# Robot arm for videodisc libraries

## Who needs it and why
We build archive and viewing-room systems, which dealers install and service. Viewers order a videodisc, and a machine must fetch it from a drawer and load either side into a player. We want a floor-standing six-axis industrial robot arm on a plinth, with a disc gripper.

## Goals and targets
- 1,000 a year.
- Payload 10 kg including the gripper, its centre up to 150 mm in front of the tool flange.
- Reach 1.54 m from the waist axis to the wrist centre, all round the circle.
- At least 100°/s at waist, shoulder and elbow, and 250°/s at the three wrist axes.
- Returns to a point within 0.2 mm when it comes from the same side.
- Opens drawers that need a pull of up to 100 N.
- Turns a disc over between drawer and player.
- If power or air fails, the arm stays where it is and the disc stays held. Staff can free any one joint by hand.
- Still knows its position after a power cut.

## Limits
- Plinth within 1.5 x 0.7 m.
- Arm without plinth and gripper at most 400 kg.
- Indoors, 10 to 40 °C, on a mopped floor. No oil or grease on the discs.
- Works in a closed cell whose door cuts the drives.
- Dealers renew the lines to the gripper without opening the arm.

## What it must fit
- Discs: 300 mm across, 2.5 mm thick, 35 mm hole. Touch them only within the 100 mm label circle.
- Tool flange to ISO 9409-1-40-4-M6.
- Our control cabinet: 325 V bus, three drives of 6 A (9.5 A peak), three of 2 A (4 A peak), 24 V supply.
- Air at 6 bar.

# The design

**1. What the load asks of each joint**

I estimate 25 kg for the lower arm and 70 kg for everything beyond the elbow. With the payload, 80 kg hangs at the elbow.

- About the elbow, with the forearm level: (10 x 1.10 + 10 x 0.78 + 30 x 0.1) x 9.81 = 214 N m. The load lies up to 125 mm above that axis, so with the forearm tilted 25° down it can reach 235 N m.
- About the bend axis: 98 N x 0.25 m = 25 N m.

**2. The elbow's motor stays on the stand**

The links are 710 mm from shoulder to elbow, then 125 up and 850 forward to the wrist. With the elbow opened 60° from square, that gives 1,541 mm.

- *Motor at the elbow:* the shoulder then carries the arm's weight, the forearm's moment and a 10.7 kg motor with brake. At full stretch, with the arm 12° above level and the forearm 18° below, that is at least (557 + 74 + 74) x cos 12° + 214 x cos 18° = 893 N m, before any gears. It is over the 830 N m that the drive gives.
- *Chosen: a crank beside the shoulder and a parallel rod.* The forearm's moment goes through the rod to its own drive. The shoulder keeps 80 x 9.81 x 0.71 + 25 x 9.81 x 0.3 = 631 N m.

Crank and elbow lever are both 170 mm. At 60° of swing the rod's lever halves. In an emergency stop the drive's brake can hold back 1,866 N m, which gives 1,866 / 0.085 = 22 kN. The 35 x 2.5 mm tube has 255 mm² and sees 86 MPa.

**3. One gear unit, used three times**

A 6 A motor gives 5.7 N m at 3,000 rpm, and 8.9 N m at peak. Three spur stages, 22:122, 17:73 and 17:111, make 155.5 to 1. At 94% that is 830 N m rated, 1,300 N m peak and 115°/s.

- *In-line reducer:* it puts the motor on the joint's axis, where the cables must pass.
- *Chosen: motor 282 mm to the side.* The output shaft is hollow, with a 57 mm bore.

When the brake grips, the last pinion's teeth carry up to 1,866 / 0.139 = 13.4 kN. Over 30 mm at module 2.5 that is about 590 MPa at the root, so pinions are case-hardened 16MnCr5. The output wheel is forged 42CrMo4 with hardened teeth. Two tapered roller bearings, 110 x 150 x 25, stand back to back around it and take the tilting moment.

The elbow needs little more than a quarter of this drive. I accept that for one set of gears.

**4. Taking up play**

The third shaft runs in eccentric cups with 0.3 mm throw. Turning both alike closes the last mesh to 0.02 mm. The first two meshes are not set, and have about 0.08 mm. The cups also shift the second wheel: at the end of their 20° slots its mesh has up to 0.06 mm more.

**5. A full circle with a hard stop**

A fixed lug of 14 mm against a 24 mm pin, at 223 mm radius, would cost 10° of the circle. The lug is therefore a dog that swings 35° each way, and the waist turns 180° to both sides. The pin is tempered steel. It bends in a crash and is renewed.

**6. Wrist motors behind the elbow**

Two motors of 2 kg each in the wrist would add 34 N m about the elbow. Behind it, on the rear of the hollow roll shaft, they take off 9 N m. Two concentric shafts lead forward to bevels and spur trains in the wrist.

| Axis | Ratio | Rated | Needed |
|---|---|---|---|
| 4 roll | 62 | 60 N m | 25 N m, wrist bent square |
| 5 bend | 49 | 50 N m | 25 N m |
| 6 flange | 49 | 15 N m | payload centre up to 150 mm off the axis |

The mitre gears' teeth limit axis 6, not its motor.

**7. Turning a disc over**

A single hand grips from above. If the wrist turns the disc over, that hand is underneath and in the player's way.

So two hands fold down through 90° until their disc seats face each other, 7 mm apart. The second hand takes the disc from its other side. Their fingers are staggered by 60°, so both sets fit one hole. Springs open the fingers and draw them back, so the disc is held without air. The pads touch it within an 82 mm circle.

One 40 mm cylinder works both arms through a bridge and links. A twin-rod cylinder carries the drawer hook and pulls 2 x 151 mm² x 0.6 MPa = 181 N.

**8. Materials and processes at 1,000 a year**

- *Base, gear housings, arms, wrist fork:* sand-cast A356, then milled. Cores form closed hollows that a die could not release.
- *Turntable, crank, bearing carrier:* ductile iron, for strength in little room near the axes.
- *Tight bearing seats in aluminium:* bored 0.05% small. That equals 11 x 10⁻⁶ x 45 K, so rings stay tight until a casting is 45 K warmer.
- *Side covers:* vacuum-formed ABS.
- *Gripper:* mostly 6061, milled, turned or laser-cut, with bent 5052 wings; nylon fingers and soft pads touch the disc.
- *Plinth:* a 20 mm steel plate on seven tube legs, one under each foot and anchor; a stainless skirt for the mopped floor.

**9. Bought parts**

Motors, brakes, planetary head, bearings, seals, buffers, air cylinders, valves, connectors, relays, a 24 V battery with its charger and box, and fasteners.

**10. Cables and hoses**

- Two floor cables plug into the base's rear corners.
- An 18 mm trunk rises through the waist shaft, with 550 mm left loose to twist.
- It branches to the shoulder motors, crosses the shoulder near its axis and climbs inside the lower arm.
- Gripper cable and air hose leave by an outlet on the lower arm and run outside in conduit, because they wear first.
- A board with a backup cell counts all six resolvers.
- In a power cut the cabinet's 24 V supply would leave the release buttons dead. A 24 V battery of 1.2 Ah with its charger therefore comes with each robot, in a box that dealers mount beside the cabinet; the model leaves out both. It feeds only the buttons' wire in the floor cable, so it can't free the brakes by itself. A freed brake draws at most 0.75 A: ten minutes take 0.75 x 10/60 = 0.13 Ah.

**Assembly**

1. Lay the output wheel into the base's gear case. Lower both countershafts together in mesh, close the cover, fit bearings and seals, and set the cups. Then fit motor and brake.
2. Fit turntable and deck.
3. Bolt on the right shoulder unit and the lower arm. Hold the crank in the arm's hub and bolt on the left unit.
4. Hang the elbow housing on its stub shafts and pin the rod.
5. Fit roll shaft, roll drive, forearm, drive shafts and wrist motors.
6. Add the bench-built wrist, then the gripper.
7. Lay the harness, fill with oil and grease, close the covers.
8. Lift by two M16 eyes in the shoulder housings and bolt to the plinth.

**Service**

Shoulder motors come off inward, each with its input shaft. That shaft also leaves the brake, and the arm would drop: a hoist must first hold up the lower arm, or the forearm when the elbow's motor is changed. The waist motor comes out from below, so the robot must stand on trestles, bolted to them.

**Check against the brief**

| Target | Verdict |
|---|---|
| 10 kg payload | Met: shoulder 631 of 830 N m, elbow 235 of 830, bend 25 of 50 |
| 1.54 m, full circle | Met, with the elbow at its end of travel: 1,541 mm, ±180° |
| Speeds | Met for each axis alone: 115, 280 and 300°/s; bend and flange turning together can be slower, as the flange's motor must follow both |
| 0.2 mm, same side | To be tested |
| Drawer pull 100 N | Met: 181 N |
| Disc turned over | To be tested: the hand-over between the two hands |
| Arm holds without power | Waist, shoulder, elbow met: 12 x 155.5 = 1,866 N m, against loads of 631 at the shoulder and 235 at the elbow; wrist brakes to be tested |
| Disc held without air | To be tested: springs hold it, with 0.2 mm of play at the pads; the spread hands may sink, and if they do, the flip cylinder needs a pilot-operated check valve |
| One joint freed by hand | Waist and wrist met by buttons, in a power cut too: ten minutes take 0.13 of the battery's 1.2 Ah. Before roll or bend is freed, a second person must hold the gripper, or it swings down. Shoulder and elbow missed: their buttons work, but the freed arm falls until relays slow it |
| Position kept | To be tested: the backup cell keeps the count going |
| Plinth | Met: 1,365 x 620 mm |
| Arm mass | Met by estimate: 360 kg |
| Temperature, clean discs | Joints sealed; to be tested |
| Gripper lines | Met from the outlet on the lower arm onward; the stretch inside the arm is not reached from outside. Question to the buyer: may dealers open the arm for that stretch, which wears less? |
| Disc, flange, cabinet, air | Disc met: touched within 82 of 100 mm. Flange met: four M6 on a 40 mm circle. Drives met: three motors of 6 A, three of 2 A. Air met: cylinders sized for 6 bar. The 24 V supply must give 3.75 + 0.1 + 0.2 = 4.05 A, and the charger's current on top. Question to the buyer: does it? |
| 1,000 a year | Processes suit it; not costed |

**Weak spots**

- From opposite sides, the waist's play is 0.02/139 + 0.08/(73 x 6.5) + 0.08/(61 x 28) = 0.00036 rad. That is 0.55 mm at full reach, or 0.75 mm with the cups at the end of their slots.
- Crank and rod have no guards and rely on the closed cell. With its door open, a freed shoulder or elbow falls and drives them: while its button is held, a relay must short that motor's windings, so that it sinks slowly. How slowly has to be tested. The relay's coil can't share the brake's wire, which is live whenever the robot runs: it would short a working drive. A second contact on each of the two buttons, and the relays' size, place and wiring, have to be worked out.
- Bending the wrist also turns the flange; the controller must correct it.
- The plinth plate has a notch of 42 mm radius at its rear end. It is open behind the skirt, so dirt can fall in. So are a front hole of 70 x 81 mm and, beyond the hatch, 148 x 117 mm of the cable hole. Mop water can enter too, so all three need covers before release, the last with cut-outs for the cables.

The model below doesn't have the relays yet, and I won't release the robot without them and the battery.

design.py (build123d, millimetres) builds the pieces and their assembly, and ends with product, the parts list, where each made piece names the folder of its shop programs. Its other words: bodies: what moves as one, the first standing still; joins: how the copies of a body hold; joints: a tree, each at 0 in the pose drawn; stops: copies that meet at the end of a range; loops: pins that close a linkage; couples: gears, screws, belts and cables; cables: drawn only; order: each copy with the way it comes from, and how far; show: about six seconds of the product at work; stands: false if it is held, hung or bolted down; mounted: what a wall, door or bench holds; yearly: how many are made in a year; spec: the ratings, loads, sizes and flows of such a product; drives: what moves each axis; tools: tool points with their payload; harnesses: wires and cables with their ends, holds and runs, cut to length. Part 1 of 5:

FILE: design.py
"""Six-axis parallel-rod robot, 10 kg, 1.54 m reach, on its plinth, with a two-handed videodisc gripper."""
import math
from functools import cache

from build123d import *


def polar(radius, *angles, about=(0, 0)):
    return [(about[0] + radius * math.cos(math.radians(a)), about[1] + radius * math.sin(math.radians(a))) for a in angles]


def circle_of(count, diameter, first=0, about=(0, 0)):
    return polar(diameter / 2, *(first + k * 360 / count for k in range(count)), about=about)


def both(*points):
    """The points, then their mirror images in x, backward."""
    return [*points, *((-p[0], *p[1:]) for p in reversed(points))]


def corners(x0, x1, y0, y1, r):
    return [(x0 + r, y0 + r, r), (x1 - r, y0 + r, r), (x1 - r, y1 - r, r), (x0 + r, y1 - r, r)]


PLINTH_H, SHOULDER_Z, ARM_L, ELBOW_UP, FOREARM_L, FLANGE_Y = 110, 750, 710, 125, 850, 100
CRANK_R, ROD_X = 170, 22
LEAN = 30

# Shop sizes
DRAFT, LEAD, EDGE_BREAK = 2, 0.5, 0.5
DOWEL_PLAY = 1  # of two dowels far apart, one locates in a round hole, the other only clocks, in a slot that is so much longer than wide
PRESS, SEAT, RUN = 0.04, 0.01, 0.05  # on a shaft: shrink fit, k6 bearing seat, running play
PITCH = {3: 0.5, 4: 0.7, 5: 0.8, 6: 1, 8: 1.25, 10: 1.5, 12: 1.75, 16: 2, 20: 2.5, 24: 3}
CLEAR = {3: 3.4, 4: 4.5, 5: 5.5, 6: 6.6, 8: 9, 10: 11, 12: 13.5, 16: 18, 20: 22}
# An outline is a row of corner circles (x, y, radius). A turned form is a start, then (diameter, end) for each step.

# Gear unit of axes 1 to 3: z along the output, 0 at the split, the motor on +x
MOTOR_AT = (110, -260)
INPUT_X, UNIT_TURN = math.hypot(*MOTOR_AT), math.degrees(math.atan2(MOTOR_AT[1], MOTOR_AT[0]))
BACKLASH = {1: 0.08, 2: 0.08, 1.5: 0.02, 1.75: 0.02, 2.5: 0.02}  # of a mesh, by its module: 1 and 2 run on fixed centres, the others are set by an eccentric or a shim
PINION_1, WHEEL_1, PINION_2, WHEEL_2, PINION_3, WHEEL_3 = (1, 22), (1, 122), (2, 17), (2, 73), (2.5, 17), (2.5, 111)  # module, teeth
tip = lambda gear: gear[0] * (gear[1] + 2)
centres = lambda a, b: a[0] * (a[1] + b[1]) / 2
SHAFT_A, SHAFT_C_TURN = (INPUT_X, 0), math.radians(-12)
SHAFT_C = (centres(PINION_3, WHEEL_3) * math.cos(SHAFT_C_TURN), centres(PINION_3, WHEEL_3) * math.sin(SHAFT_C_TURN))
SPAN_AB, SPAN_BC, SPAN_AC = centres(PINION_1, WHEEL_1), centres(PINION_2, WHEEL_2), math.dist(SHAFT_A, SHAFT_C)
SHAFT_B_TURN = math.asin(-SHAFT_C[1] / SPAN_AC) + math.acos((SPAN_AC ** 2 + SPAN_BC ** 2 - SPAN_AB ** 2) / (2 * SPAN_AC * SPAN_BC))
SHAFT_B = (SHAFT_C[0] + SPAN_BC * math.cos(SHAFT_B_TURN), SHAFT_C[1] + SPAN_BC * math.sin(SHAFT_B_TURN))
EGG_TAPER, ROOM_R, BOLT_R, COVER_R = 72, 154, 167, 180
CASE_Z, CASE_FLOOR, CASE_HUB, CASE_PAD, MOTOR_Z = -55, -45, -70, -58, -60
COVER_Z, COVER_ROOF, COVER_HUB, COVER_LIP, POCKET_Z, BRAKE_Z = 55, 47, 80, 12, 24, 60
HUB_R, HUB_BORE, HUB_CORE = 88, 138, 64
MAIN_SEATS, COUNTER_SEATS = (-29, 39), (-35, 34)  # the shoulders of the bearings
RIM_BOLTS_X, RIM_BOLT_TURNS, RIM_DOWELS_X = (78, 180, 280), (145, 98, 42), (28, 232)
COVER_SEAT = (8, 0, 11)  # a dowel's seat: diameter, mouth, end
MOTOR_PCD, MOTOR_SPIGOT, BRAKE_PCD, CAP_PCD = 165, 50, 62, 111
MOTOR_SEAL = (55.2, 1.5)  # the recess squeezes an O-ring of 50 x 2 by a quarter
DUCT, DUCT_D = (INPUT_X + 41, 0), 8  # the brake's leads pass the oil room here
LEAD_GROOVE, LEAD_GROOVE_Z = [(*DUCT, 5.5), (DUCT[0] + 50, 0, 5.5)], (MOTOR_Z, CASE_Z - 0.5)
MOTOR_TURN, COVER_POST = -90 - UNIT_TURN, (-125, 0)
OIL_PLUGS = [(88, 92), *polar(72, MOTOR_TURN, about=SHAFT_A)]  # level and drain: upright, the oil stands 51 under the output's axis, over the lowest rollers and all meshes
CUP_THROW, CUP_D, CUP_PCD, CUP_SWING, CUP_FLAT = 0.3, 60, 71, 20, 31  # the third shaft runs in two eccentric cups, turned alike until the output's mesh is just free
CUP_AT, CUP_TURNS, CUP_GROOVE = (SHAFT_C[0], SHAFT_C[1] - CUP_THROW), [MOTOR_TURN + a for a in (70, 180, 290)], (56.8, 3, 5.8)  # the groove takes an O-ring of 56 x 2
INNER_CUP, OUTER_CUP = ((82, 12), (54, 32)), ((100, 10),)  # what stands outside the casting
CAP_R, CAP_H, CAP_WALL, CAP_BEVEL = 51, 88, 4, (22, 35)

# Shoulder housings and their side covers: x forward on the right one, y up, z outward
SPLIT_X = 190
HOUSING = [(0, 0, 196), (-MOTOR_AT[0], MOTOR_AT[1], 115), (*MOTOR_AT, 115)]
DRY_BAY = [(-166, -128, 24), (-140, -280, 65), (-17, -336, 24)]
TAB, TAB_Z, TAB_BOLTS, TAB_BOLT_Z = corners(-150, 150, -416, -350, 8), (-60, -30), (-108, -66, -24, 24, 66, 108), 355
TAB_DOWELS, LIFTING_AT, LIFTING_SEAT = both((132, TAB_BOLT_Z)), (0, 24), 194  # the robot is lifted by two M16 eyes, screwed into the housings' crowns
TAB_SEATS_AT, TAB_SEAT = [(x, z - SHOULDER_Z) for x, z in TAB_DOWELS], (12, TAB_Z[0], TAB_Z[0] + 15)
CARRIER_PCD, CARRIER_TURNS, CARRIER_DOWELS = 208, (40, 85, 160, 290), (120, 255)
CARRIER_SEATS_AT, CARRIER_SEAT = polar(CARRIER_PCD / 2, *(180 - a for a in CARRIER_DOWELS)), (8, 0, 11)
STOP_R, STOP_TURNS, STOP_OVER, BUFFER = 120, (-10, 200), 1.5, (32, 20)  # the buffers of axes 2 and 3 stand so many degrees past the range
STOP_BLOCK, STOP_BLOCK_H, STOP_DOWEL, STOP_SCREWS, STOP_BUFFER_H = corners(BUFFER[1], 90, -18, 18, 2), 41, (31, 0), [(48, 0), (76, 0)], 24
SHROUD_T, SHROUD_BAND, SHROUD_LOW, SHROUD_FACE, SHROUD_TILT, SHROUD_BOSS = 3, 18, 43, 96.25, 3, 135
SHROUD_GAP, SHROUD_POSTS = 1, [(-180, -200), (-95, -330)]
KEYPAD_AT, KEYPAD_TURN, KEYPAD = (-78, -250), -53, (90, 18)  # to lie on the flat
KEYPAD_SLOT = [(*p, KEYPAD[1] / 2) for p in circle_of(2, KEYPAD[0] - KEYPAD[1], KEYPAD_TURN, KEYPAD_AT)]
BAY_HOLE, BAY_HOLE_D, BAY_FLOOR = (-37, -321), 32, CASE_FLOOR - 2  # M32 x 1.5, EN 60423
BOARD_AT, BOARD_TURN, BOARD_UP, BOARD, BOARD_HOLES = (-113.5, -247), 37, 6, (84, 124, 1.6), both((37, -57), (37, 57))
CELL_AT, CELL_HOLES = (0, 48), [(-23.25, 54), (23.25, 42)]  # the holder of the AA back-up cell is riveted on

# Base: z from the feet
BASE_Z, BASE_RIM, FOOT_H = 210, 10, 95
FEET = [(250, -210), (-250, -210), (0, 303)]
BASE_EGG = [(0, 0, 196), (0, -INPUT_X, 138)]
BASE_WING = both((278, -66, 16), (253, 30, 41), (45, 255, 40))
BASE_SHOULDER = corners(-226, 226, -238, -30, 14)
BASE_FOOT, BASE_NOSE = corners(208, 292, -264, -40, 12), corners(-42, 42, 255, 330, 12)
FOOT_ROOM = corners(221, 277, -172, -82, 12)
WING_PAD, WING_PAD_Z, FOOT_EARTH = corners(170, 240, -45, 35, 6), 204, (254, -115)
BASE_LEDGE, LEDGE_Z = corners(-150, 150, -394, -300, 12), 55
BASE_LIP, LEDGE_ROOM = BASE_RIM + 10, corners(-120, 120, -381, -300, 5)  # the lip runs round the bottom plate
BASE_RAMP = [(110, -385, 14), (172, -385, 14), (210, -240, 14), (110, -240, 14)]
RAMP_AT, RAMP_SLOPE, RAMP_SPLAY = (172, -310, 114), 30, 15
BASE_ROOF, BASE_WALL = [(185, 200), (345, 156)], 12
SOCKET_SCREWS, SOCKET_WINDOW = both((16, -65), (16, 65)), corners(-17.5, 17.5, -56, 56, 7)  # heavy-duty housing, size 24 B
STOP_PIN_Y, STOP_SEAT, AIR_INLET, AIR_INLET_Z = 223, (112, 202), (-250, 0), 178
BOTTOM_SCREWS = both((122, -372), (188, -190), (115, 190))
CLIP_POSTS, CLIP_POST_Z = [(-165, -70), (55, -172), (-90, -120)], 76  # two clips and the earth screw

# Turntable
TABLE_Z, TABLE_PART, TABLE_LEDGE, TABLE_TOP, TABLE_FLOOR = 294, 307, 332, 395, 327
TABLE_W, TABLE_GAP, TABLE_DISC, TABLE_WELL = 168, 130, 160, corners(-100, 100, -132, 132, 50)
WHEEL_BOLTS, WHEEL_DOWEL, WHEEL_PILOT, PILOT_DEPTH = (8, 84, 22.5), (0, 42), 110.1, 4
DOG_Y, DOG_Z, DOG_L, DOG_W, DOG_BORE, DOG_SWING, DOG_HEEL_Y = -187, 310, 36, 14, 18, 35, -4
DOG_ROOM = -DOG_Y - TABLE_W + (DOG_Z - TABLE_PART) * math.tan(math.radians(DRAFT))  # from its pivot to the wall that its heels land on
DOG_HEEL_X = (DOG_ROOM - DOG_W / 2 - DOG_HEEL_Y * math.cos(math.radians(DOG_SWING))) / math.sin(math.radians(DOG_SWING))
DECK_SCREWS, EYE = both((108, -146), (108, 146)), (24, -149)  # the eye is for the bare turntable, not for the robot
DRAINS = both((55, -85), (55, 85))

# Lower arm: z from axis 2 toward the elbow, y forward
ARM_HUB_R, ARM_FORK, ARM_HUB_X, ARM_TOP_R, ARM_TOP_X = 130, 68, 88, 45, 58
ARM_BEAM = [(-45, 0), (130, 0), (88, 490), (64, 632), (44, ARM_L + 4), (-45, ARM_L)]
ARM_PLATE = [(-72, 0), (128, 0), (86, 490), (62, 630), (0, 630), (-72, 486)]
ARM_PLATE_X, ARM_BEAM_X = [(88, -140), (88, 130), (70, 630)], [(74, -140), (74, 130), (58, 630), (58, 770)]
ARM_ROOM, ARM_ROOM_X = [(-37, 60), (116, 60), (80, 488), (57, 628), (55, 640), (-37, 640)], [(67, 50), (67, 230), (50, 650)]
ARM_SLOT, ARM_BOSS, ARM_LUG = 27, (109, 93), (110, 15, 102, 138)
ARM_WINDOWS = [corners(-42, 0, 297, 393, 8), corners(-40, -6, 432, 478, 8)]
ARM_HATCHES = [(-21, 345, 62, 128), (-23, 455, 48, 78)]  # x, z, width, height
ARM_BARS, BAR_D = [(34, 215), (-24, 215), (0, 365)], 8
ARM_OUTLET_SLOT, ARM_CLIP, ARM_CLIP_Y = [(-8, 402, 12), (-8, 458, 12)], (-26, 510), 94
ARM_SLOPE, OUTLET_Z, OUTLET_SCREWS = math.degrees(math.atan2(ARM_BEAM[1][0] - ARM_BEAM[2][0], ARM_BEAM[2][1])), 430, both((26, -30), (26, 30))
CRANK_SWING, CRANK_STOPS = 60, {1: 115, -1: 76}  # how far along the crank's upper and lower flank its buffers meet it

# Elbow housing: from the elbow, y forward, z up
BARREL_R, BARREL_Y, BULGE_R, BULGE_Y, REAR_Y, ELBOW_WALL = 75, 288, 95, -86, -205, 8
HUMP, HUMP_Z, LID_H = corners(-73, 73, -205, 252, 30), 255, 17
HUMP_MOUTH, LID, LID_ROOM = corners(-52, 52, -85, 222, 14), corners(-67, 67, -200, 246, 25), corners(-52, 52, -183, 229, 18)
LID_SCREWS = both((59, -150), (59, 30), (59, 205))
EAR, EAR_X, CHEEK_X, FORK_X = [(0, 0, 52), (108, 113, 10), (-42, 113, 10)], 95, 86, 62
CHEEK = [(-180, -8, 25), (-20, -23, 10), (-20, 113, 10), (-195, 113, 10)]
ROLL_SEATS, BULKHEAD, WAVE_SPRING = (258, -79), (-92, -73), 3  # the front bearing slides; the spring holds the forearm against the rear one's shoulder, and takes up the housing's growth
GREASE_ROOM, ROLL_SEAL, ROLL_SEAL_Y, GREASE_PLUG = (-118, -94), (150, 170, 15), (-136, -120), (30, -106)
BRACKET_Y, BRACKET_Z, BRACKET_SCREWS = (-88, -50), 190, both((35, -69), (35, -57))
BRACKET_SEAT = corners(-52, 52, BRACKET_Y[0], -30, 9)
ROD_LUGS, END_CAP = (-14, 2.5, 41.5), (85, 88, 98)
DRUM, DRUM_L, DRUM_WALL, SEAM = [(0, -ELBOW_UP, 105)], 195, 4, 3
DRUM_SCREWS, DRUM_EAR, DRUM_SEAT, DRUM_BAR = both((28, -234), (74, -40)), 8, 11, (-6, -32)
EAR_CLIP, NOSE_CLIP, NOSE_CLIP_Z = (85, 95), (24, 270), 206
EAR_POST, CHEEK_POST = (45, 88), (-135, -8)
ELBOW_POCKETS = [([(-34, 20, 8), (32, 20, 8), (94, 104, 8), (-34, 104, 8)], 81), (corners(-148, -56, -22, 46, 8), 72)]
EAR_HOLES, CHEEK_HOLES = [EAR_CLIP], [(-75, 95), (-75, 0)]

# Forearm and wrist fork; the wrist's sizes are from its centre
CONE_Y, CONE_R, WRIST_Y = (292, 620), (75, 65), -230
WRIST_R, WRIST_H, WRIST_X, WRIST_FACE, WRIST_FLOOR, WRIST_GAP, WRIST_THROAT = 60, 66, 64, 58, 43, 31, -72
WRIST_BOLTS, CONE_BOLTS, PLATE_D = both((53, -55), (53, 55)), (6, 85, 30), 112
CHEEK_SEAT, MITRE_BORE = 33, 17  # the shoulder of the bearings in the fork
CROSS_PINION, IDLER, BEND_WHEEL, CROSS_Y = (1.5, 17), (1.5, 49), (1.5, 66), -134.25
IDLER_Y = (centres(IDLER, BEND_WHEEL) ** 2 - centres(CROSS_PINION, IDLER) ** 2 + CROSS_Y ** 2) / (2 * CROSS_Y)
IDLER_AT, IDLER_THROW = (IDLER_Y, math.sqrt(centres(IDLER, BEND_WHEEL) ** 2 - IDLER_Y ** 2)), 1  # off the line of centres, so that its eccentric pin closes both meshes
IDLER_SEAT, GREASE_WAY = (IDLER_Y - IDLER_THROW, IDLER_AT[1]), (-110, -28)
WRIST_CLIP = (22, -213)
WRIST_POCKET = [(0, 0, 54), (CROSS_Y, 0, 35)]
WRIST_COVER = [(0, 0, 58), (-188, 52, 10), (-188, -52, 10)]
WRIST_COVER_SCREWS = [(y, s * z) for y, z in ((-48, 53), (-120, 53), (-187, 42)) for s in (-1, 1)]
WRIST_PANEL, WRIST_BOSS, WRIST_DOWELS = corners(-180, -42, -47, 47, 10), WRIST_X + 6, [(-160, -40), (-160, 40)]
WRIST_SEAT = (4, WRIST_FACE, WRIST_FACE + 4.5)

# Bearings: bore, outside, width
BEARINGS = {"32922": (110, 150, 25), "30206": (30, 62, 17), "61826": (130, 165, 18), "61820": (100, 125, 13), "61818": (90, 115, 13), "61814": (70, 90, 10),
            "GE20": (20, 35, 16), "6205": (25, 52, 15), "6204": (20, 47, 14), "6004": (20, 42, 12), "6002": (15, 32, 9), "6003": (17, 35, 10), "6001": (12, 28, 8), "61904": (20, 37, 9), "6804": (20, 32, 7), "6901": (12, 24, 6)}
journal = lambda name: BEARINGS[name][0] + SEAT
outside = lambda name: BEARINGS[name][1]
housed = lambda name: outside(name) - max(2 * SEAT, round(outside(name) / 2000, 2))  # still tight in aluminium that is 45 K warmer; the casting is heated to take the ring
width = lambda name: BEARINGS[name][2]
CUP_SEAT = outside("6205") - 2 * SEAT  # N7; the cup is warmed to go over the ring

# Gears and shafts of the main units
WHEEL_ENDS, WHEEL_BORE, WHEEL_RIM, WHEEL_WEB, WHEEL_RIM_R = (-85, 88), 60, (-28, 2), (-17, -5), 124
RING, SHIM, WHEEL_SINK, CLIP_T, CLIP_GROOVE = (130, 11.5), 1, 11, 4, 106  # the shim is picked for 0.05 of preload; a press holds the roller bearings further in while the second circlip enters
RING_LEAD = (2, 2 * math.tan(math.radians(20)))  # length and depth of the O-ring's lead-ins, ISO 3601-2: 20 degrees, edges rounded and polished
CLIP_Z = (MAIN_SEATS[0] - width("32922") - RING[1] - SHIM - CLIP_T, MAIN_SEATS[1] + width("32922") + RING[1] + SHIM)
STAGE_1, STAGE_2, WHEEL_ASIDE = (-26, -12), (8, 28), 8
THIRD_SHAFT = (-50, (journal("6205"), -35), (32, -30), (tip(PINION_3), 4), (35, STAGE_2[0]), (30 + 1.5 * PRESS, COUNTER_SEATS[1]), (journal("6205"), 49))  # its wheel's fit carries the brake's torque
SECOND_SHAFT = (-49, (journal("6204"), -35), (25 + PRESS, STAGE_1[1]), (28.5, 6), (tip(PINION_2), 30), (26, COUNTER_SEATS[1]), (journal("6204"), 48))
INPUT_SHAFT, BRAKE_FLATS = (-52, (19, -28), (tip(PINION_1), -10), (15, 51.8), (12 - SEAT, 78)), 9  # it slides out of bearing and brake, and leaves with its motor

# Carrier, crank and rod
CARRIER = (0, (234, 33), (138, 39), (journal("61826"), 62))
CARRIER_BORE = (0, (182, 21), (116, 62))
CRANK_HUB, CRANK_WEB, CRANK_BOSS, CRANK_OUTLINE = (-105, -23), (-60, -26), (30, 3), [(0, 0, 60), (-CRANK_R, 0, 32)]
SLEEVE_SEAT = 14
SLEEVE = (CRANK_HUB[0] - SLEEVE_SEAT, (WHEEL_BORE + 1.5 * PRESS, CRANK_HUB[0] - 1), (WHEEL_BORE - 3 * SEAT, CRANK_HUB[0] + 12))  # centres the crank on its wheel
ROD_D, ROD_WALL, EYE_R, EYE_L, EYE_PLUG = 35, 2.5, 28, 42, 12
CRANK_PIN = (-34, (25 + PRESS, CRANK_BOSS[1]), (28, 11), (24, ROD_X - 8), (journal("GE20"), ROD_X + 7.5))
ELBOW_PIN = (-CHEEK_X + 5, (20 - RUN / 2, ROD_X - 9), (journal("GE20"), ROD_X + 8), (25 + PRESS, CHEEK_X - 6), (32, CHEEK_X - 1))
STUB_SHAFT = (ARM_SLOT + 1, (16, ARM_TOP_X - 13), (13.6, ARM_TOP_X - 8), (30 - RUN / 2, ARM_TOP_X + 1), (38, 66), (journal("30206"), 81), (27.5, 84), (30, 91))
STOP_PIN_D = 24
STOP_PIN = (STOP_SEAT[0] + 1, (STOP_PIN_D + PRESS, 325))  # tough, not hard: it bears the drive's peak torque, bends in a crash, and is then renewed

ROLL_PINION, ROLL_WHEEL, REAR_PINION, REAR_WHEEL = (1.5, 17), (1.5, 105), (1, 17), (1, 79)
ROLL_MOTOR_Z, WRIST_MOTOR_X = ELBOW_UP + centres(ROLL_PINION, ROLL_WHEEL), centres(REAR_PINION, REAR_WHEEL)
ROLL_SHAFT = (BULKHEAD[0], (journal("61818"), ROLL_SEATS[1]), (94, 250), (journal("61820"), 271), (110, CONE_Y[0] + 8))
ROLL_BORE, ROLL_BOLTS, ROLL_TEETH = 70, (6, 80, 30), (-114, -98)
REAR_TEETH, REAR_FACE, PLATE_Y, PLATE_SCREWS = (-128, -140), 10, (-148, -141), polar(67.5, 50, 90, 130, 230, 270, 310)
COLLAR, PLATE_PLUG = (ROLL_SEAL[0] - 3 * SEAT, 120), (0, -50)  # the roll wheel's collar centres the motor plate, and with it shuts in the first gears of axes 5 and 6
MOTOR_PLATE = (PLATE_Y[0], (164, PLATE_Y[1] + 3)), (PLATE_Y[0], (0, PLATE_Y[1]), (ROLL_SEAL[0], PLATE_Y[1] + 3))
SMALL_PCD, SMALL_SPIGOT, HEAD_PCD, POST_HOLE = 63, 40, 52, (0, 11)
TUBE_Y, TUBE, INNER_D = (-129, 677), (20, 15), 12
BEND_BEVEL, TURN_BEVEL, MITRE = (1.75, 20, 54, 10), (1.75, 14, 38, 8), (2.5, 16, 16, 9)  # module, teeth, the mate's teeth, face
mate_of = lambda gear: (gear[0], gear[2], gear[1], gear[3])
APEX_Y = FOREARM_L + CROSS_Y
BEND_PINION_BACK, TURN_PINION_BACK = 53, APEX_Y - TUBE_Y[1] - 2 * RUN
MESH_SHIM = 0.5  # picked in steps of 0.02, until the mesh has its backlash
STUB_TOOTH = (0.85, 1.05)  # addendum and dedendum of the bevel gears, in modules

# Tilt body, nose and tool flange
TILT_X, TILT_R, TILT_Y, TILT_HUB = 29, 42, 40, 27
TILT_BOLTS, NOSE_BOLTS, GEAR_X = polar(29, 60, 120, 180, 240, 300), both((22.5, -22.5), (22.5, 22.5)), (45, 56)
NOSE = (TILT_HUB, (48 - RUN, TILT_Y), (76, 48), (54, 62), (51, 76))
NOSE_BORE = (TILT_HUB, (housed("6004"), 39), (36, 56), (housed("6004"), 76))
TOOL_FLANGE = (15.5, (MITRE_BORE + PRESS, TILT_HUB), (journal("6004"), 68), (26, 78), (44, 83), (50, FLANGE_Y))  # ISO 9409-1-40-4-M6
TOOL_BOLTS, TOOL_DOWEL, TOOL_RECESS = (4, 40, 45), (0, -20), 25  # ISO 9409-1-40-4-M6
TOOL_BORE = (TOOL_FLANGE[0], (0, FLANGE_Y - 6), (TOOL_RECESS, FLANGE_Y))
MITRE_SHAFT = (-33, (12 - SEAT, -26), (14, 14), (MITRE_BORE + PRESS, TILT_HUB), (journal("6804"), 44), (23, GEAR_X[0]), (MITRE_BORE + 3 * SEAT, GEAR_X[1] - 0.5))  # its wheel is shrunk on over the key
CROSS_SHAFT = (16, (journal("6002"), 42), (19, 44), (tip(CROSS_PINION), 57), (15, 58), (journal("6901"), 64))
IDLER_PIN, IDLER_SPIGOT, IDLER_SLOT = (41, (22, 46), (journal("6003"), 56)), (14, 37), [(0, -11, 1.5), (0, 11, 1.5)]  # the slot takes the setting key
KEY = (5, 10, 5.5, 10.5)  # DIN 6885: width, length, from and to the axis

# Plinth and sheet pieces
PLINTH_R, PLINTH_ENDS, PLINTH_T, RIM_T = 310, (-470, 275), 20, 2
ANCHORS, PLINTH_NOTCH = both((254, -400), (254, 220)), 42
CABLE_HOLE, FRONT_HOLE = corners(-74, 74, -675, -505, 10), corners(155, 225, 297, 378, 6)
HATCH, HATCH_SCREWS = corners(-92, 92, -688, -622, 4), both((84, -670))
SHEET_T, DECK_GLAND, TRUNK_D, BRANCH_D = 2, 50, 18, 13  # M50 x 1.5, EN 60423
LOOP_Z, BRACKET_AT, BRACKET_FOOT = 520, 66, [(88, -16), (88, 16)]

# Gripper: from the tool flange, y forward, z up
ADAPTER, BACK_Y, BACK_SCREWS = (-4, (TOOL_RECESS - RUN, 0), (62, 13), (96, 40)), (40, 47), both((20, -35.5), (20, 35.5))
HEAD_X, HEAD_Y, HEAD_Z, HEAD_SCREWS = 42, 270, (-25, -13), both((13, 19))
GUSSET_X, GUSSET_T, GUSSET_TOP, GUSSET_FOOT, GUSSET_SCREW_Z = 36, 12, 24, -3, 7
GUSSET, HEAD_CLIP = [(BACK_Y[1], HEAD_Z[1]), (123, HEAD_Z[1]), (123, GUSSET_FOOT), (105, GUSSET_FOOT), (68, GUSSET_TOP), (BACK_Y[1], GUSSET_TOP)], (GUSSET_X, 58)
PIVOT, LINK_PIN, LINK_TOP, FLIP_STROKE = (52, -59), (70, -40), 77, 37
RIB_Y, YOKE_T, SWING_SLOPE, HAND_Z, HAND_KNEE, WING_T = (83, 109), 13, 30, 26, 215, 4
HAND, POST_R, DISC_Z, FINGER_TURNS = (254, 203), 36, -107.5, (90, 210, 330)
RIB_SCREWS, SENSOR_AT = [(230, 96), (264, 96)], (254, 140)
RIB_TOP, CLAMP_X, CLAMP_H, CLAMP_SCREWS = [(PIVOT[0] + 10, -30), (HAND_KNEE - 6, HAND_Z + 24)], 120, 12, [(0, -8), (0, 8)]
FLIP_Y, FLIP_Z, FLIP_BOLTS, PEDESTAL_SCREWS = 112, (34, 109), both((20, -20), (20, 20)), [(0, 94), (0, 130)]
BRIDGE_Z, BRIDGE_X, DRUM_Z, DRUM_WINDOW, BLOCK_SCREWS = (150, 162), 81, 113, corners(-22, 22, 92, 135, 4), (-12, 12)
HOOK_Y, HOOK_Z, HOOK_STROKE, HOOK_SCREWS, VALVE_SCREWS = (185, 285), -40, 40, [(0, 240), (0, 260)], [(0, 151), (0, 221)]
HOOK = [(306, -26), (315, -26), (366, -100), (391, -100), (391, -108), (356, -108), (318, -54), (306, -54)]
HOOK_BOLTS = (-33, -44)
AIR_ELBOW = Plane((36.5, 152, 8), (1, 0, 0), (0, -2, 1))  # the valve island's swivel inlet
HOOK_TIP_SCREWS = [(0, 371), (0, 384)]
JAW_PIVOT, JAW_CLOSE, PICK_STROKE = (11, -44), 5, 6
FINGER = [(13, -52), (19, -52), (23, -92), (17.5, -98), (17.5, -110.2), (20, -110.2), (20, -111.2), (17, -113), (13, -113)]  # for a videodisc's 35 mm hole

# Standard screws: head diameter, head height, key
CAP_HEAD = {3: (5.5, 3, 2.5), 4: (7, 4, 3), 5: (8.5, 5, 4), 6: (10, 6, 5), 8: (13, 8, 6), 10: (16, 10, 8), 12: (18, 12, 10), 20: (30, 20, 17)}
BUTTON_HEAD = {3: (5.7, 1.65, 2), 4: (7.6, 2.2, 2.5), 5: (9.5, 2.75, 3), 6: (10.5, 3.3, 4)}
HEX_HEAD = {16: (24, 10)}
LATCH_PINS = [(-42, 36), (42, 36)]
MAIN_MOTOR_L, MAIN_BOX, SMALL_MOTOR = 124, (-62, -22), (-92, -126, -150)

TOOL_D = 16  # the tool lines in their conduit

RESOLVER_CABLE_D, TOOL_CABLE_D = 3.4, 4.8

# Zero marks: dimples that line up across each axis, where its turn count is set; the waist's with the stop pin, axis 2's with the lifting thread
MARK = (3, 1.5)
MARKS = {"turntable": [Plane((0, TABLE_W - 0.5, 318), z_dir=(0, 1, 0))], "lower_arm": [Plane((100, 0, ARM_LUG[3])), Plane((ARM_TOP_X, 0, ARM_L - 60), z_dir=(1, 0, 0))],
         "elbow_housing": [Plane((EAR_X, 0, -45), z_dir=(1, 0, 0)), Plane((0, BARREL_Y - 8, ELBOW_UP + BARREL_R))], "forearm": [Plane((0, -CONE_R[0], 8), z_dir=(0, -1, 0))],
         "wrist_fork": [Plane((37, 0, WRIST_R))], "tilt_body": [Plane((0, TILT_R - 3, 24), z_dir=(0, 1, 0))],
         "wrist_nose": [Plane((0, -NOSE[-1][0] / 2, 71), z_dir=(0, -1, 0))], "tool_flange": [Plane((0, -TOOL_FLANGE[-1][0] / 2, 87), z_dir=(0, -1, 0))]}


# ---------------------------------------------------------------- features
ACROSS = Plane.YZ  # sketch y and z, build toward +x
ALONG = Plane(origin=(0, 0, 0), x_dir=(1, 0, 0), z_dir=(0, 1, 0))  # sketch x and -z, build toward +y


def hull(discs):
    """The face inside a belt round the circles."""
    if len(discs) == 1:
        return Face(Wire.make_circle(discs[0][2], Plane((*discs[0][:2], 0))))
    discs = list(discs)
    if sum(a[0] * b[1] - b[0] * a[1] for a, b in zip(discs, discs[1:] + discs[:1])) < 0:
        discs.reverse()
    pairs = list(zip(discs, discs[1:] + discs[:1]))
    out = [math.degrees(math.atan2(b[1] - a[1], b[0] - a[0]) - math.acos((a[2] - b[2]) / math.dist(a[:2], b[:2]))) for a, b in pairs]
    edges = []
    for k, (a, b) in enumerate(pairs):
        edges.append(Edge.make_three_point_arc(*polar(a[2], out[k - 1], out[k - 1] + (out[k] - out[k - 1]) % 360 / 2, out[k], about=a)))
        edges.append(Edge.make_line(*polar(a[2], out[k], about=a), *polar(b[2], out[k], about=b)))
    return Face(Wire(edges))


def polygon(points, radius=0):
    face = Face(Wire.make_polygon(points))
    face = face if face.normal_at().Z > 0 else -face
    return face.fillet_2d(radius, face.vertices()) if radius else face


def prism(outline, z0, z1, on=Plane.XY):
    with BuildPart() as body:
        extrude(Pos(0, 0, min(z0, z1)) * (outline if isinstance(outline, Face) else hull(outline)), abs(z1 - z0), dir=(0, 0, 1))
    return on.location * body.part


def block(x0, x1, y0, y1, z0, z1):
    return Solid.make_box(x1 - x0, y1 - y0, z1 - z0, Plane((x0, y0, z0)))


def mound(discs, z0, z1, draft=DRAFT, edge=0, on=Plane.XY):
    """An outline drawn from z0 to z1 with draft, its far edge rounded."""
    with BuildPart() as body:
        extrude(hull(discs), abs(z1 - z0), dir=(0, 0, 1), taper=draft)
        if edge:
            fillet(body.faces().sort_by(Axis.Z)[-1].edges(), edge)
    return on.location * Pos(0, 0, z0) * (body.part if z1 > z0 else body.part.mirror(Plane.XY))


def spun(points, on=Plane.XY):
    """A half section (radius, z) revolved about z."""
    with BuildPart() as body:
        revolve(Plane.XZ * polygon(points), Axis.Z)
    return on.location * body.part


def section(outer, inner=None, lead=LEAD):
    """The half section of a turned form, with a lead-in on each outside corner that has room for one."""
    def side(form):
        z, points = form[0], []
        for d, end in form[1:]:
            points += [(d / 2, z), (d / 2, end)]
            z = end
        return points
    inner = inner if isinstance(inner, tuple) else (outer[0], (inner or 0, outer[-1][1]))
    ring, out = [Vector(*p) for p in side(outer) + side(inner)[::-1]], []
    for a, p, b in zip(ring[-1:] + ring, ring, ring[1:] + ring[:1]):
        if lead and p.X > 0 and (p - a).cross(b - p).Z > 0 and min((p - a).length, (b - p).length) > 2.4 * lead:
            out += [p + (a - p).normalized() * lead, p + (b - p).normalized() * lead]
        else:
            out.append(p)
    return [(p.X, p.Y) for p in out]


def turned(outer, inner=None, lead=LEAD, on=Plane.XY):
    return spun(section(outer, inner, lead), on)


def cut(*shapes):
    add(list(shapes), mode=Mode.SUBTRACT)


def holes(points, mouth, *steps, on=Plane.XY, lead=0):
    """Stepped holes from their mouth: (diameter, end) for each step."""
    way = math.copysign(1, steps[0][1] - mouth)
    outline, z = [(0, mouth), *([(steps[0][0] / 2 + lead, mouth)] if lead else [])], mouth + way * lead
    for d, end in steps:
        outline += [(d / 2, z), (d / 2, end)]
        z = end
    tool = spun(outline + [(0, z)])
    cut(*(on.location * Pos(x, y) * tool for x, y in points))


def thread(size, mouth, end):
    """The steps of a blind tapped hole: the thread, and the tap drill beyond it."""
    return (size, end), (round(size - PITCH[size], 1), end + math.copysign(2 * PITCH[size], end - mouth))


def tapped(points, size, mouth, end, on=Plane.XY):
    holes(points, mouth, *thread(size, mouth, end), on=on)


def dowel_slot(pair, d):
    """The slot of the second dowel points at the first."""
    (x0, y0), (x1, y1) = pair
    return [(*p, d / 2) for p in circle_of(2, DOWEL_PLAY, math.degrees(math.atan2(y1 - y0, x1 - x0)), pair[1])]


def dowel_seats(pair, d, mouth, end):
    """A round hole and a slot, both H7, with lead-ins."""
    holes(pair[:1], mouth, (d, end), lead=LEAD)
    cut(prism(dowel_slot(pair, d), mouth, end))
    cut(mound(dowel_slot(pair, d + 2 * LEAD), mouth, mouth + math.copysign(2 * LEAD, end - mouth), 45))


def blend(part, shape, radius):
    """Adds a body, with a fillet where it meets what is there."""
    before = part.part.shell()
    add(shape)
    fillet([e for e in part.edges() if all(skin.distance_to(e @ 0.4) < 1e-3 for skin in (shape.shell(), before))], radius)


def half_tooth(module, count, radius):
    """Half the angle that a 20 degree involute tooth takes at a radius."""
    pitch, pressure = module * count / 2, math.radians(20)
    there = math.acos(min(1, pitch * math.cos(pressure) / radius))
    return (math.pi * module - BACKLASH[module]) / (4 * pitch) + math.tan(pressure) - pressure - math.tan(there) + there


def teeth(gear, z0, z1):
    """Cuts the gaps of a spur gear (module, teeth); a tooth stands on +x."""
    module, count = gear
    root, top = module * (count / 2 - 1.25), tip(gear) / 2 + 0.1
    foot = max(root, module * count / 2 * math.cos(math.radians(20)))
    flank = lambda r, side: polar(r, 180 / count + side * (180 / count - math.degrees(half_tooth(module, count, r))))[0]
    edges = [Edge.make_three_point_arc(*(flank(r, s) for r in (foot, (foot + top) / 2, top))) for s in (-1, 1)]
    edges += [Edge.make_line(flank(root, s), flank(foot, s)) for s in (-1, 1) if foot > root]
    edges += [Edge.make_line(flank(root, -1), flank(root, 1)), Edge.make_three_point_arc(flank(top, -1), *polar(top + 0.1, 180 / count), flank(top, 1))]
    gap = prism(Face(Wire(edges)), z0, z1)
    cut(*(Rot(0, 0, k * 360 / count) * gap for k in range(count)))


def marks(piece):
    for plane in MARKS[piece]:
        holes(O, 1, (MARK[0], -MARK[1]), on=plane)


O = [(0, 0)]


# ---------------------------------------------------------------- castings: a skin, less a room, then machined; stock is the allowance
UPRIGHT = Plane(Rot(0, 0, UNIT_TURN))  # a gear unit in its shoulder housing
WAIST = Plane(Pos(0, 0, BASE_Z) * Rot(0, 0, -90))  # and in the base


def egg(radius):
    return [(0, 0, radius), (*SHAFT_A, radius - EGG_TAPER)]


def on_rim(x):
    lean = EGG_TAPER / INPUT_X
    return x, (BOLT_R - x * lean) / math.sqrt(1 - lean ** 2)


RIM_BOLTS = [(x, s * y) for x, y in [*polar(BOLT_R, *RIM_BOLT_TURNS[:2]), *map(on_rim, RIM_BOLTS_X), *polar(BOLT_R - EGG_TAPER, RIM_BOLT_TURNS[2], about=SHAFT_A)] for s in (1, -1)]
RIM_DOWELS = [(x, s * on_rim(x)[1]) for x, s in zip(RIM_DOWELS_X, (1, -1))]
MOTOR_BOLTS = circle_of(4, MOTOR_PCD, 45 + MOTOR_TURN, SHAFT_A)
CUP_SCREWS = polar(CUP_PCD / 2, *CUP_TURNS, about=CUP_AT)
DUCT_RIB = [(*DUCT, 11), (DUCT[0] + 60, 0, 14)]


def case_pads(stock):
    """The hub, and the pads of the motor and the cup under a gear case."""
    return [mound([(0, 0, HUB_R + 1)], CASE_FLOOR, CASE_HUB - stock), mound([(*p, 14) for p in MOTOR_BOLTS], CASE_FLOOR, MOTOR_Z - stock), mound([(*CUP_AT, 42.5)], CASE_FLOOR, MOTOR_Z - stock)]


@cache
def gear_room(stock=0):
    with BuildPart() as room:
        add(mound(egg(ROOM_R), 4, CASE_FLOOR, 3, 8))
        cut(mound([(0, 0, HUB_R + 1)], CASE_Z, MAIN_SEATS[0] + 7, 3, 4), mound(DUCT_RIB, CASE_Z, 6))
        cut(*(mound([(*p, r)], CASE_Z, COUNTER_SEATS[0], 4, 2) for p, r in [(CUP_AT, 44), (SHAFT_B, 34)]))
        cut(*(mound([(*p, 13)], CASE_Z, -36, 4, 2) for p in MOTOR_BOLTS))
        cut(mound([(0, 0, 131)], CASE_Z, -37, 4, 2))
        add([prism([(0, 0, HUB_CORE)], CASE_HUB - stock, 0), prism([(*CUP_AT, CUP_D / 2 - 4)], MOTOR_Z - stock, 0)])
    return room.part


def machine_case(on):
    holes(O, CASE_HUB, (housed("32922"), MAIN_SEATS[0]), (HUB_BORE, -10), on=on, lead=1)
    floor = COUNTER_SEATS[0] - width("6204")
    holes([SHAFT_B], COUNTER_SEATS[0], (housed("6204"), floor), (outside("6204") - 8, floor - 1.5), on=on, lead=LEAD)
    holes([CUP_AT], MOTOR_Z, (CUP_D, COUNTER_SEATS[0]), on=on, lead=1)
    tapped(CUP_SCREWS, 5, MOTOR_Z, MOTOR_Z + 15, on)
    holes([SHAFT_A], MOTOR_Z, (MOTOR_SEAL[0], MOTOR_Z + MOTOR_SEAL[1]), (MOTOR_SPIGOT, -30), on=on)
    holes([DUCT], 0, (DUCT_D, MOTOR_Z), on=on)
    cut(prism(LEAD_GROOVE, *LEAD_GROOVE_Z, on))
    tapped(MOTOR_BOLTS, 8, MOTOR_Z, MOTOR_Z + 17, on)
    tapped(RIM_BOLTS, 8, 0, -19, on)
    holes(RIM_DOWELS, 0, (8, -11), on=on, lead=LEAD)


@cache
def gear_cover_skin(stock=0):
    with BuildPart() as skin:
        add(mound(egg(COVER_R - 3), COVER_LIP, COVER_Z, 17, 6))
        blend(skin, mound([(0, 0, HUB_R + 12)], COVER_Z, COVER_HUB + stock, 20), 4)
        add([mound(egg(COVER_R), 0, COVER_LIP), mound([(*SHAFT_A, 63)], COVER_ROOF, BRAKE_Z + stock)])
        add([mound([(*p, r)], COVER_ROOF, COVER_Z + 2 + stock, 5) for p, r in (*((plug, 13) for plug in OIL_PLUGS), (COVER_POST, 10), (CUP_AT, 53))])
        if stock:
            add(mound(egg(COVER_R), 0, -stock))
    return skin.part


@cache
def gear_cover_room(stock=0):
    with BuildPart() as room:
        add(mound(egg(ROOM_R), -4, COVER_ROOF, 3, 10))
        cut(mound([(0, 0, HUB_R + 1)], COVER_Z, MAIN_SEATS[1] - 8, 3, 4), mound(DUCT_RIB, COVER_Z, -6))
        cut(*(mound([(*p, r)], COVER_Z, COUNTER_SEATS[1], 4, 2) for p, r in [(CUP_AT, 44), (SHAFT_B, 34), (SHAFT_A, 24), (COVER_POST, 11)]))
        add([prism([(0, 0, HUB_CORE)], 0, COVER_HUB + stock), prism([(*CUP_AT, CUP_D / 2 - 4)], 0, COVER_Z + 2 + stock)])
    return room.part


def make_gear_cover():
    with BuildPart() as cover:
        add(gear_cover_skin())
        cut(gear_cover_room())
        holes(O, COVER_HUB, (housed("32922"), MAIN_SEATS[1]), (HUB_BORE, 20), lead=1)
        floor = COUNTER_SEATS[1] + width("6204") + 0.1
        holes([SHAFT_B], COUNTER_SEATS[1], (housed("6204"), floor), (outside("6204") - 8, floor + 1), lead=LEAD)
        holes([CUP_AT], COVER_Z + 2, (CUP_D, COUNTER_SEATS[1]), lead=1)
        tapped(CUP_SCREWS, 5, COVER_Z + 2, COVER_Z - 10)
        holes([SHAFT_A], BRAKE_Z, (housed("6001"), BRAKE_Z - 8), (24, 44), (16, 20), lead=LEAD)
        holes([DUCT], 0, (DUCT_D, BRAKE_Z))
        holes(RIM_BOLTS, COVER_Z, (23, POCKET_Z), (CLEAR[8], 0))
        dowel_seats(RIM_DOWELS, *COVER_SEAT)
        holes(OIL_PLUGS, COVER_Z + 2, (12, 30))
        tapped(circle_of(3, BRAKE_PCD, 60, SHAFT_A) + circle_of(3, CAP_PCD, 60, SHAFT_A), 4, BRAKE_Z, BRAKE_Z - 8.5)
        tapped([COVER_POST], 5, COVER_Z + 2, COVER_Z - 9)
    return cover.part


def cup_length(side):
    return COVER_Z + 2 - COUNTER_SEATS[1] if side > 0 else COUNTER_SEATS[0] - MOTOR_Z


def cup_section(outer, side):
    long, (root, near, far), spigot = cup_length(side), CUP_GROOVE, CUP_D - 3 * SEAT
    return [(r, side * z) for r, z in section((-long, (spigot, -far), (root, -near), (spigot, 0), *outer), (-long, (43, outer[-1][1] - 10), (0, outer[-1][1])), 0.3)]


def eccentric_cup(outer, side):
    """Its flange bears at z = 0 and stands out to that side; the bearing's seat lies off the spigot's axis."""
    long = cup_length(side)
    with BuildPart() as cup:
        add(spun(cup_section(outer, side)))
        holes([(0, CUP_THROW)], -side * long, (CUP_SEAT, side * (width("6205") - long + 0.1 * (side > 0))), lead=LEAD)
        with BuildSketch():
            for turn in CUP_TURNS:
                SlotArc(cup_slot(turn), 6)
        extrude(amount=outer[0][1], dir=(0, 0, side), mode=Mode.SUBTRACT)
        holes(circle_of(2, 36, 90), side * outer[-1][1], (5, side * (outer[-1][1] - 5)))  # for a pin spanner, in line with the throw
    return cup.part


def cup_slot(turn):
    return Edge.make_three_point_arc(*polar(CUP_PCD / 2, turn - CUP_SWING, turn, turn + CUP_SWING))


def make_outer_cup():
    return eccentric_cup(OUTER_CUP, 1)


def cup_relief():
    """Where the inner cup passes the motor's flange, at either end of its swing."""
    return polygon([*polar(CUP_FLAT, MOTOR_TURN - CUP_SWING, MOTOR_TURN, MOTOR_TURN + CUP_SWING), *polar(48, MOTOR_TURN + 50, MOTOR_TURN, MOTOR_TURN - 50)])


def make_inner_cup():
    with BuildPart() as cup:
        add(eccentric_cup(INNER_CUP, -1))
        cut(prism(cup_relief(), 0, -INNER_CUP[0][1]))
    return cup.part


STOPS = [Plane(Rot(0, 0, turn + s * STOP_OVER) * Pos(STOP_R, s * ARM_LUG[1], CASE_PAD) * Rot(0, 0, s * 90) * Rot(180, 0, 0)) for s, turn in zip((-1, 1), STOP_TURNS)]


@cache
def gear_housing_skin(stock=0):
    with BuildPart() as skin:
        add(mound(HOUSING, 0, CASE_Z, 3, 16))
        add([UPRIGHT.location * pad for pad in case_pads(stock)])
        add([mound([(0, 0, 118)], CASE_FLOOR, CASE_PAD - stock), *(mound(handed(STOP_BLOCK, 1, -4), CASE_PAD - CASE_FLOOR, stock, on=stop) for stop in STOPS)])
        add(mound(TAB, TAB_Z[1], TAB_Z[0] - stock))
        if stock:
            add(mound(HOUSING, 0, stock))
    return skin.part


@cache
def upright_room(stock=0):
    with BuildPart() as room:
        add(UPRIGHT.location * gear_room(stock))
        cut(*(mound([(*p, 14) for p in STOP_SCREWS], -3, -27, 4, 2, stop) for stop in STOPS))
        cut(*(mound([(*STOP_DOWEL, 13)], -3, -22, 4, 2, stop) for stop in STOPS))  # these bosses keep the dowels' holes out of the oil
    return room.part


@cache
def dry_bay():
    with BuildPart() as bay:
        add(mound(DRY_BAY, 4, BAY_FLOOR, 3, 8))
        cut(*(mound([(*p, 13), (p[0] * 1.12, p[1] * 1.06, 16)], CASE_Z, 6) for p in SHROUD_POSTS))
    return bay.part


BOARD_ON = Plane(Pos(*BOARD_AT, BAY_FLOOR) * Rot(0, 0, BOARD_TURN))


def make_gear_housing():
    with BuildPart() as housing:
        add(gear_housing_skin())
        cut(upright_room(), dry_bay())
        machine_case(UPRIGHT)
        tapped(polar(CARRIER_PCD / 2, *CARRIER_TURNS), 8, CASE_PAD, CASE_PAD + 14)
        holes(polar(CARRIER_PCD / 2, *CARRIER_DOWELS), CASE_PAD, (8, CASE_PAD + 11), lead=LEAD)
        for stop in STOPS:
            tapped(STOP_SCREWS, 10, 0, -19, stop)
            holes([STOP_DOWEL], 0, (12, -15), on=stop, lead=LEAD)
        dowel_seats(TAB_SEATS_AT, *TAB_SEAT)
        holes([LIFTING_AT], HOUSING[0][2], (36, LIFTING_SEAT), *thread(16, LIFTING_SEAT, LIFTING_SEAT - 29), on=ALONG)
        tapped(SHROUD_POSTS, 5, 0, -11)
        holes([(x, TAB_BOLT_Z - SHOULDER_Z) for x in TAB_BOLTS], TAB_Z[1], (22, TAB_Z[1] - 6), (CLEAR[12], TAB_Z[0]))
        holes([BAY_HOLE], CASE_Z, (BAY_HOLE_D, BAY_FLOOR))
        holes(BOARD_HOLES, 0, (3, CASE_Z - BAY_FLOOR), on=BOARD_ON)
    return housing.part


SHROUD_PLANE = Plane(Pos(0, 0, SHROUD_FACE) * Rot(-SHROUD_TILT, 0, 0))
SHROUD_SCREW = polar(COVER_POST[0], UNIT_TURN)[0]
SHROUD_SPOT = COVER_Z + 2 + 30 + 2.4


@cache
def shroud_body(wall=0):
    """The side cover's outside, or with wall its inside."""
    inset = lambda discs, by: [(x, y, r - by) for x, y, r in discs]
    with BuildPart() as dome:
        add(mound(inset(HOUSING[::2], 2 + wall * 1.1), SHROUD_BAND + 2, 125, 20))
        split(bisect_by=SHROUD_PLANE.offset(-wall), keep=Keep.BOTTOM)
        fillet(dome.faces().sort_by(Axis.Z)[-1].edges(), 20 - wall)
    with BuildPart() as body:
        add([mound(inset(HOUSING, wall), 0, SHROUD_BAND, 3), mound(inset(HOUSING, wall + SHROUD_BAND * math.tan(math.radians(3))), SHROUD_BAND, SHROUD_LOW - wall, 12, 10 - wall)])
        add(dome.part)
        blend(body, mound([(*MOTOR_AT, 64 - wall)], 90, SHROUD_BOSS - wall, 18, 9 - wall), 6 + wall)
    return body.part


def make_right_side_cover():
    with BuildPart() as cover:
        add(shroud_body())
        cut(shroud_body(SHROUD_T))
        split(bisect_by=Plane.XY.offset(SHROUD_GAP), keep=Keep.TOP)
        holes(SHROUD_POSTS, SHROUD_LOW, (CLEAR[5], SHROUD_LOW - 4))
        holes([SHROUD_SCREW], SHROUD_FACE, (12, SHROUD_SPOT), (CLEAR[5], 80))
    return cover.part


def make_left_side_cover():
    with BuildPart() as cover:
        add(make_right_side_cover())
        cut(prism(KEYPAD_SLOT, SHROUD_LOW - 4, SHROUD_LOW))
    return cover.part

CAP_SLOPE = Plane(Pos(CAP_BEVEL[0], 0, CAP_H) * Rot(0, CAP_BEVEL[1], 0))


@cache
def brake_cap_skin(stock=0):
    with BuildPart() as skin:
        add([mound([(0, 0, CAP_R + 11)], 0, 6), mound([(0, 0, CAP_R)], 0, CAP_H, 1, 12)])
        split(bisect_by=CAP_SLOPE, keep=Keep.BOTTOM)
        if stock:
            add(mound([(0, 0, CAP_R + 11)], 0, -stock))
    return skin.part


def brake_cap_room():
    return mound([(0, 0, CAP_R - CAP_WALL)], -4, CAP_H - CAP_WALL, 1, 8).split(CAP_SLOPE.offset(-CAP_WALL), Keep.BOTTOM)


def make_brake_cap():
    with BuildPart() as cap:
        add(brake_cap_skin())
        cut(brake_cap_room())
        holes(circle_of(3, CAP_PCD, 60), 0, (CLEAR[4], 6))
    return cap.part


def ramp(side):
    """A connector's sloping face on the base."""
    return Plane(Pos(side * RAMP_AT[0], *RAMP_AT[1:]) * Rot(0, 0, -side * RAMP_SPLAY) * Rot(RAMP_SLOPE, 0, 0))


def handed(discs, side, inset=0):
    return [(side * x, y, r - inset) for x, y, r in discs]


def roofed(discs, drop=0, edge=0):
    """A part of the base under its shallow conical roof."""
    with BuildPart() as body:
        add(prism(discs, 0, BASE_Z) if drop else mound(discs, BASE_RIM, BASE_Z))
        add(spun([(0, -1), (BASE_ROOF[1][0], -1), *((r, z - drop) for r, z in reversed(BASE_ROOF)), (0, BASE_ROOF[0][1] - drop)]).rotate(Axis.Z, -90), mode=Mode.INTERSECT)
        if edge:
            fillet([e for f in body.faces() if abs(f.normal_at().Z) < 0.5 for e in f.edges() if min(v.Z for v in e.vertices()) > BASE_ROOF[1][1]], edge)
    return body.part


@cache
def base_skin(stock=0):
    with BuildPart() as skin:
        add(mound(BASE_EGG, BASE_RIM, BASE_Z + stock, 3))
        add([roofed(BASE_WING, edge=7), roofed(BASE_SHOULDER, edge=5).moved(Pos(0, 0, -4)) & block(-400, 400, -400, 400, BASE_RIM, BASE_Z)])
        add([mound(BASE_LEDGE, BASE_RIM, LEDGE_Z, edge=5), mound([(0, STOP_PIN_Y, 29)], 170, STOP_SEAT[1] + stock, 5), mound(WING_PAD, 175, WING_PAD_Z, 5, 2)])
        cut(mound([(*FEET[2], 29), (0, FEET[2][1] + 40, 34)], BASE_Z, FOOT_H - 4))
        add(mound(BASE_NOSE, BASE_RIM, FOOT_H, edge=5))
        for side in (1, -1):
            add([mound(handed(BASE_FOOT, side), BASE_RIM, FOOT_H, edge=5), mound(handed(BASE_RAMP, side), BASE_RIM, 160).split(ramp(side), Keep.BOTTOM)])
        add([mound([(*p, 36 if p[0] else 26)], BASE_RIM, -stock, 5) for p in FEET])
    return skin.part


@cache
def base_room(stock=0):
    with BuildPart() as room:
        add([prism(handed(BASE_EGG, 1, BASE_WALL + 6), 0, BASE_Z + CASE_Z), roofed(handed(BASE_WING, 1, BASE_WALL + 2), BASE_WALL), roofed(corners(-206, 206, -222, -30, 8), BASE_WALL + 4)])
        add([mound(handed(BASE_EGG, 1, BASE_WALL + 0.5), BASE_LIP, 140, 3), prism(LEDGE_ROOM, BASE_LIP, LEDGE_Z - BASE_WALL)])  # over the lip the core follows the draft, so that the rear wall is even
        for side in (1, -1):
            add((prism(handed(BASE_RAMP, side, BASE_WALL - 1), 0, 145) + prism(handed(corners(70, 130, -353, -300, 5), side), 0, 145)).split(ramp(side).offset(-BASE_WALL), Keep.BOTTOM))
            add(mound(handed(FOOT_ROOM, side), 0, FOOT_H - 14, edge=6))
            add(prism(handed(corners(100, 200, -260, -200, 8), side), 0, 125))
        cut(prism(egg(ROOM_R + 24), CASE_Z, 0, WAIST), *(WAIST.location * pad for pad in case_pads(stock)))
        cut(prism([(*FEET[2], 42)], -1, BASE_Z), mound([(0, STOP_PIN_Y, 26), (0, FEET[2][1] - 35, 10)], 200, STOP_SEAT[0] - 12, 2, 4))
        cut(*(mound([(x, y, 16), (x * 1.15, y * 1.1, 18)], 190, BASE_RIM + 4, 1.5) for x, y in BOTTOM_SCREWS))
        cut(*(mound([(*p, 10)], 190, CLIP_POST_Z - stock, 1) for p in CLIP_POSTS))
        add([prism([(*p, CLEAR[20] / 2)], -25, FOOT_H + 20) for p in FEET])
    return room.part


def make_base():
    with BuildPart() as base:
        add(base_skin())
        cut(base_room(), WAIST.location * gear_room())
        machine_case(WAIST)
        holes(FEET, FOOT_H, (42, FOOT_H - 2))
        holes([(0, STOP_PIN_Y)], STOP_SEAT[1], (STOP_PIN_D, STOP_SEAT[0]), lead=1)
        holes([FOOT_EARTH], FOOT_H, (8, FOOT_H - 15))
        holes([AIR_INLET], BASE_Z, (28, AIR_INLET_Z), (12, 160))
        tapped(BOTTOM_SCREWS, 5, BASE_RIM + 4, BASE_RIM + 17)
        tapped(CLIP_POSTS, 6, CLIP_POST_Z, CLIP_POST_Z + 13)
        for side in (1, -1):
            cut(prism(SOCKET_WINDOW, -BASE_WALL - 2, 0, ramp(side)))
            tapped(SOCKET_SCREWS, 4, 0, -8.5, ramp(side))
    return base.part


@cache
def turntable_skin(stock=0):
    with BuildPart() as skin:
        add([mound([(0, 0, TABLE_DISC)], TABLE_PART, TABLE_Z), mound(corners(-TABLE_W, TABLE_W, -TABLE_W, TABLE_W, 72), TABLE_PART, TABLE_LEDGE, edge=4)])
        add(mound(corners(-TABLE_GAP - 5, TABLE_GAP + 5, -TABLE_W + 1, TABLE_W - 1, 24), TABLE_PART, TABLE_TOP + stock, 1))
        shelf = both((20, DOG_Y - 9, 9), (28, DOG_Y + 30, 9))
        add([mound(shelf, TABLE_PART, TABLE_Z + 2), mound(shelf, TABLE_PART, DOG_Z)])
        cut(mound(TABLE_WELL, TABLE_TOP + 4, TABLE_FLOOR, 3, 12))
    return skin.part


def make_turntable():
    with BuildPart() as table:
        add(turntable_skin())
        for turn in (0, 180):
            side = Plane(Rot(0, 0, turn) * ACROSS.location)
            cut(side.location * block(-200, 200, TABLE_LEDGE, 420, TABLE_GAP, 150))
            tapped([(y, TAB_BOLT_Z) for y in TAB_BOLTS], 12, TABLE_GAP, TABLE_GAP - 24, side)
            holes(TAB_DOWELS, TABLE_GAP, (12, TABLE_GAP - 15), on=side, lead=LEAD)
        holes(O, TABLE_Z, (WHEEL_PILOT, TABLE_Z + PILOT_DEPTH), (62, TABLE_FLOOR + 1), lead=LEAD)
        holes(circle_of(*WHEEL_BOLTS), TABLE_Z, (10, TABLE_FLOOR + 1))
        holes([WHEEL_DOWEL[::-1]], TABLE_Z + PILOT_DEPTH, (8, TABLE_Z + PILOT_DEPTH + 11), lead=LEAD)
        holes(DRAINS, TABLE_Z, (CLEAR[6], TABLE_FLOOR + 1))
        tapped(DECK_SCREWS, 5, TABLE_TOP, TABLE_TOP - 11)
        tapped([EYE], 10, TABLE_TOP, TABLE_TOP - 18)
        marks("turntable")
        holes([(0, DOG_Y)], DOG_Z, (12, TABLE_Z))
    return table.part


def crowned(rows, reach=140):
    """The lower arm's width: rows of (x, z), drawn to the front and to the rear with draft."""
    lean = reach * math.tan(math.radians(1))
    wires = [Wire.make_polygon([(x, y, z) for x, z in both(*((x - lean * bool(y), z) for x, z in rows))]) for y in (-reach, 0, reach)]
    faces = [Face(Wire.make_polygon([a.start_point(), a.end_point(), b.end_point(), b.start_point()])) for near, far in zip(wires, wires[1:]) for a, b in zip(near.edges(), far.edges())]
    return Solid(Shell(faces + [Face(wires[0]), Face(wires[-1])])).fix()


@cache
def lower_arm_skin(stock=0):
    with BuildPart() as plates:
        add([prism(polygon(ARM_PLATE, 14), -100, 100, ACROSS), prism([(0, 0, ARM_HUB_R)], -100, 100, ACROSS)])
        add(crowned(ARM_PLATE_X), mode=Mode.INTERSECT)
        cut(prism(polygon(both((73, 100), (73, 130), (57, 635))), 0, 80, Plane.XZ) - prism([(0, 0, ARM_HUB_R)], -100, 100, ACROSS))
    with BuildPart() as skin:
        add([prism(polygon(ARM_BEAM), -100, 100, ACROSS), prism([(0, ARM_L, ARM_TOP_R)], -100, 100, ACROSS)])
        add(crowned(ARM_BEAM_X), mode=Mode.INTERSECT)
        add(plates.part)
        add([mound([(0, 0, 102)], 80, ARM_BOSS[0] + stock, 35, on=ACROSS), mound([(0, 0, 96)], -80, -ARM_BOSS[1] - stock, 10, on=ACROSS)])
        add([mound(corners(78, ARM_LUG[0], *ARM_LUG[2:], 5), 0, s * ARM_LUG[1], edge=2, on=Plane.XZ) for s in (1, -1)])
        add(prism([(0, ARM_L, 30)], -ARM_TOP_X - 1 - stock, ARM_TOP_X + 1 + stock, ACROSS))
        add(mound([(*ARM_CLIP, 11)], -80, -ARM_CLIP_Y, 5, on=Plane.XZ))
    return skin.part
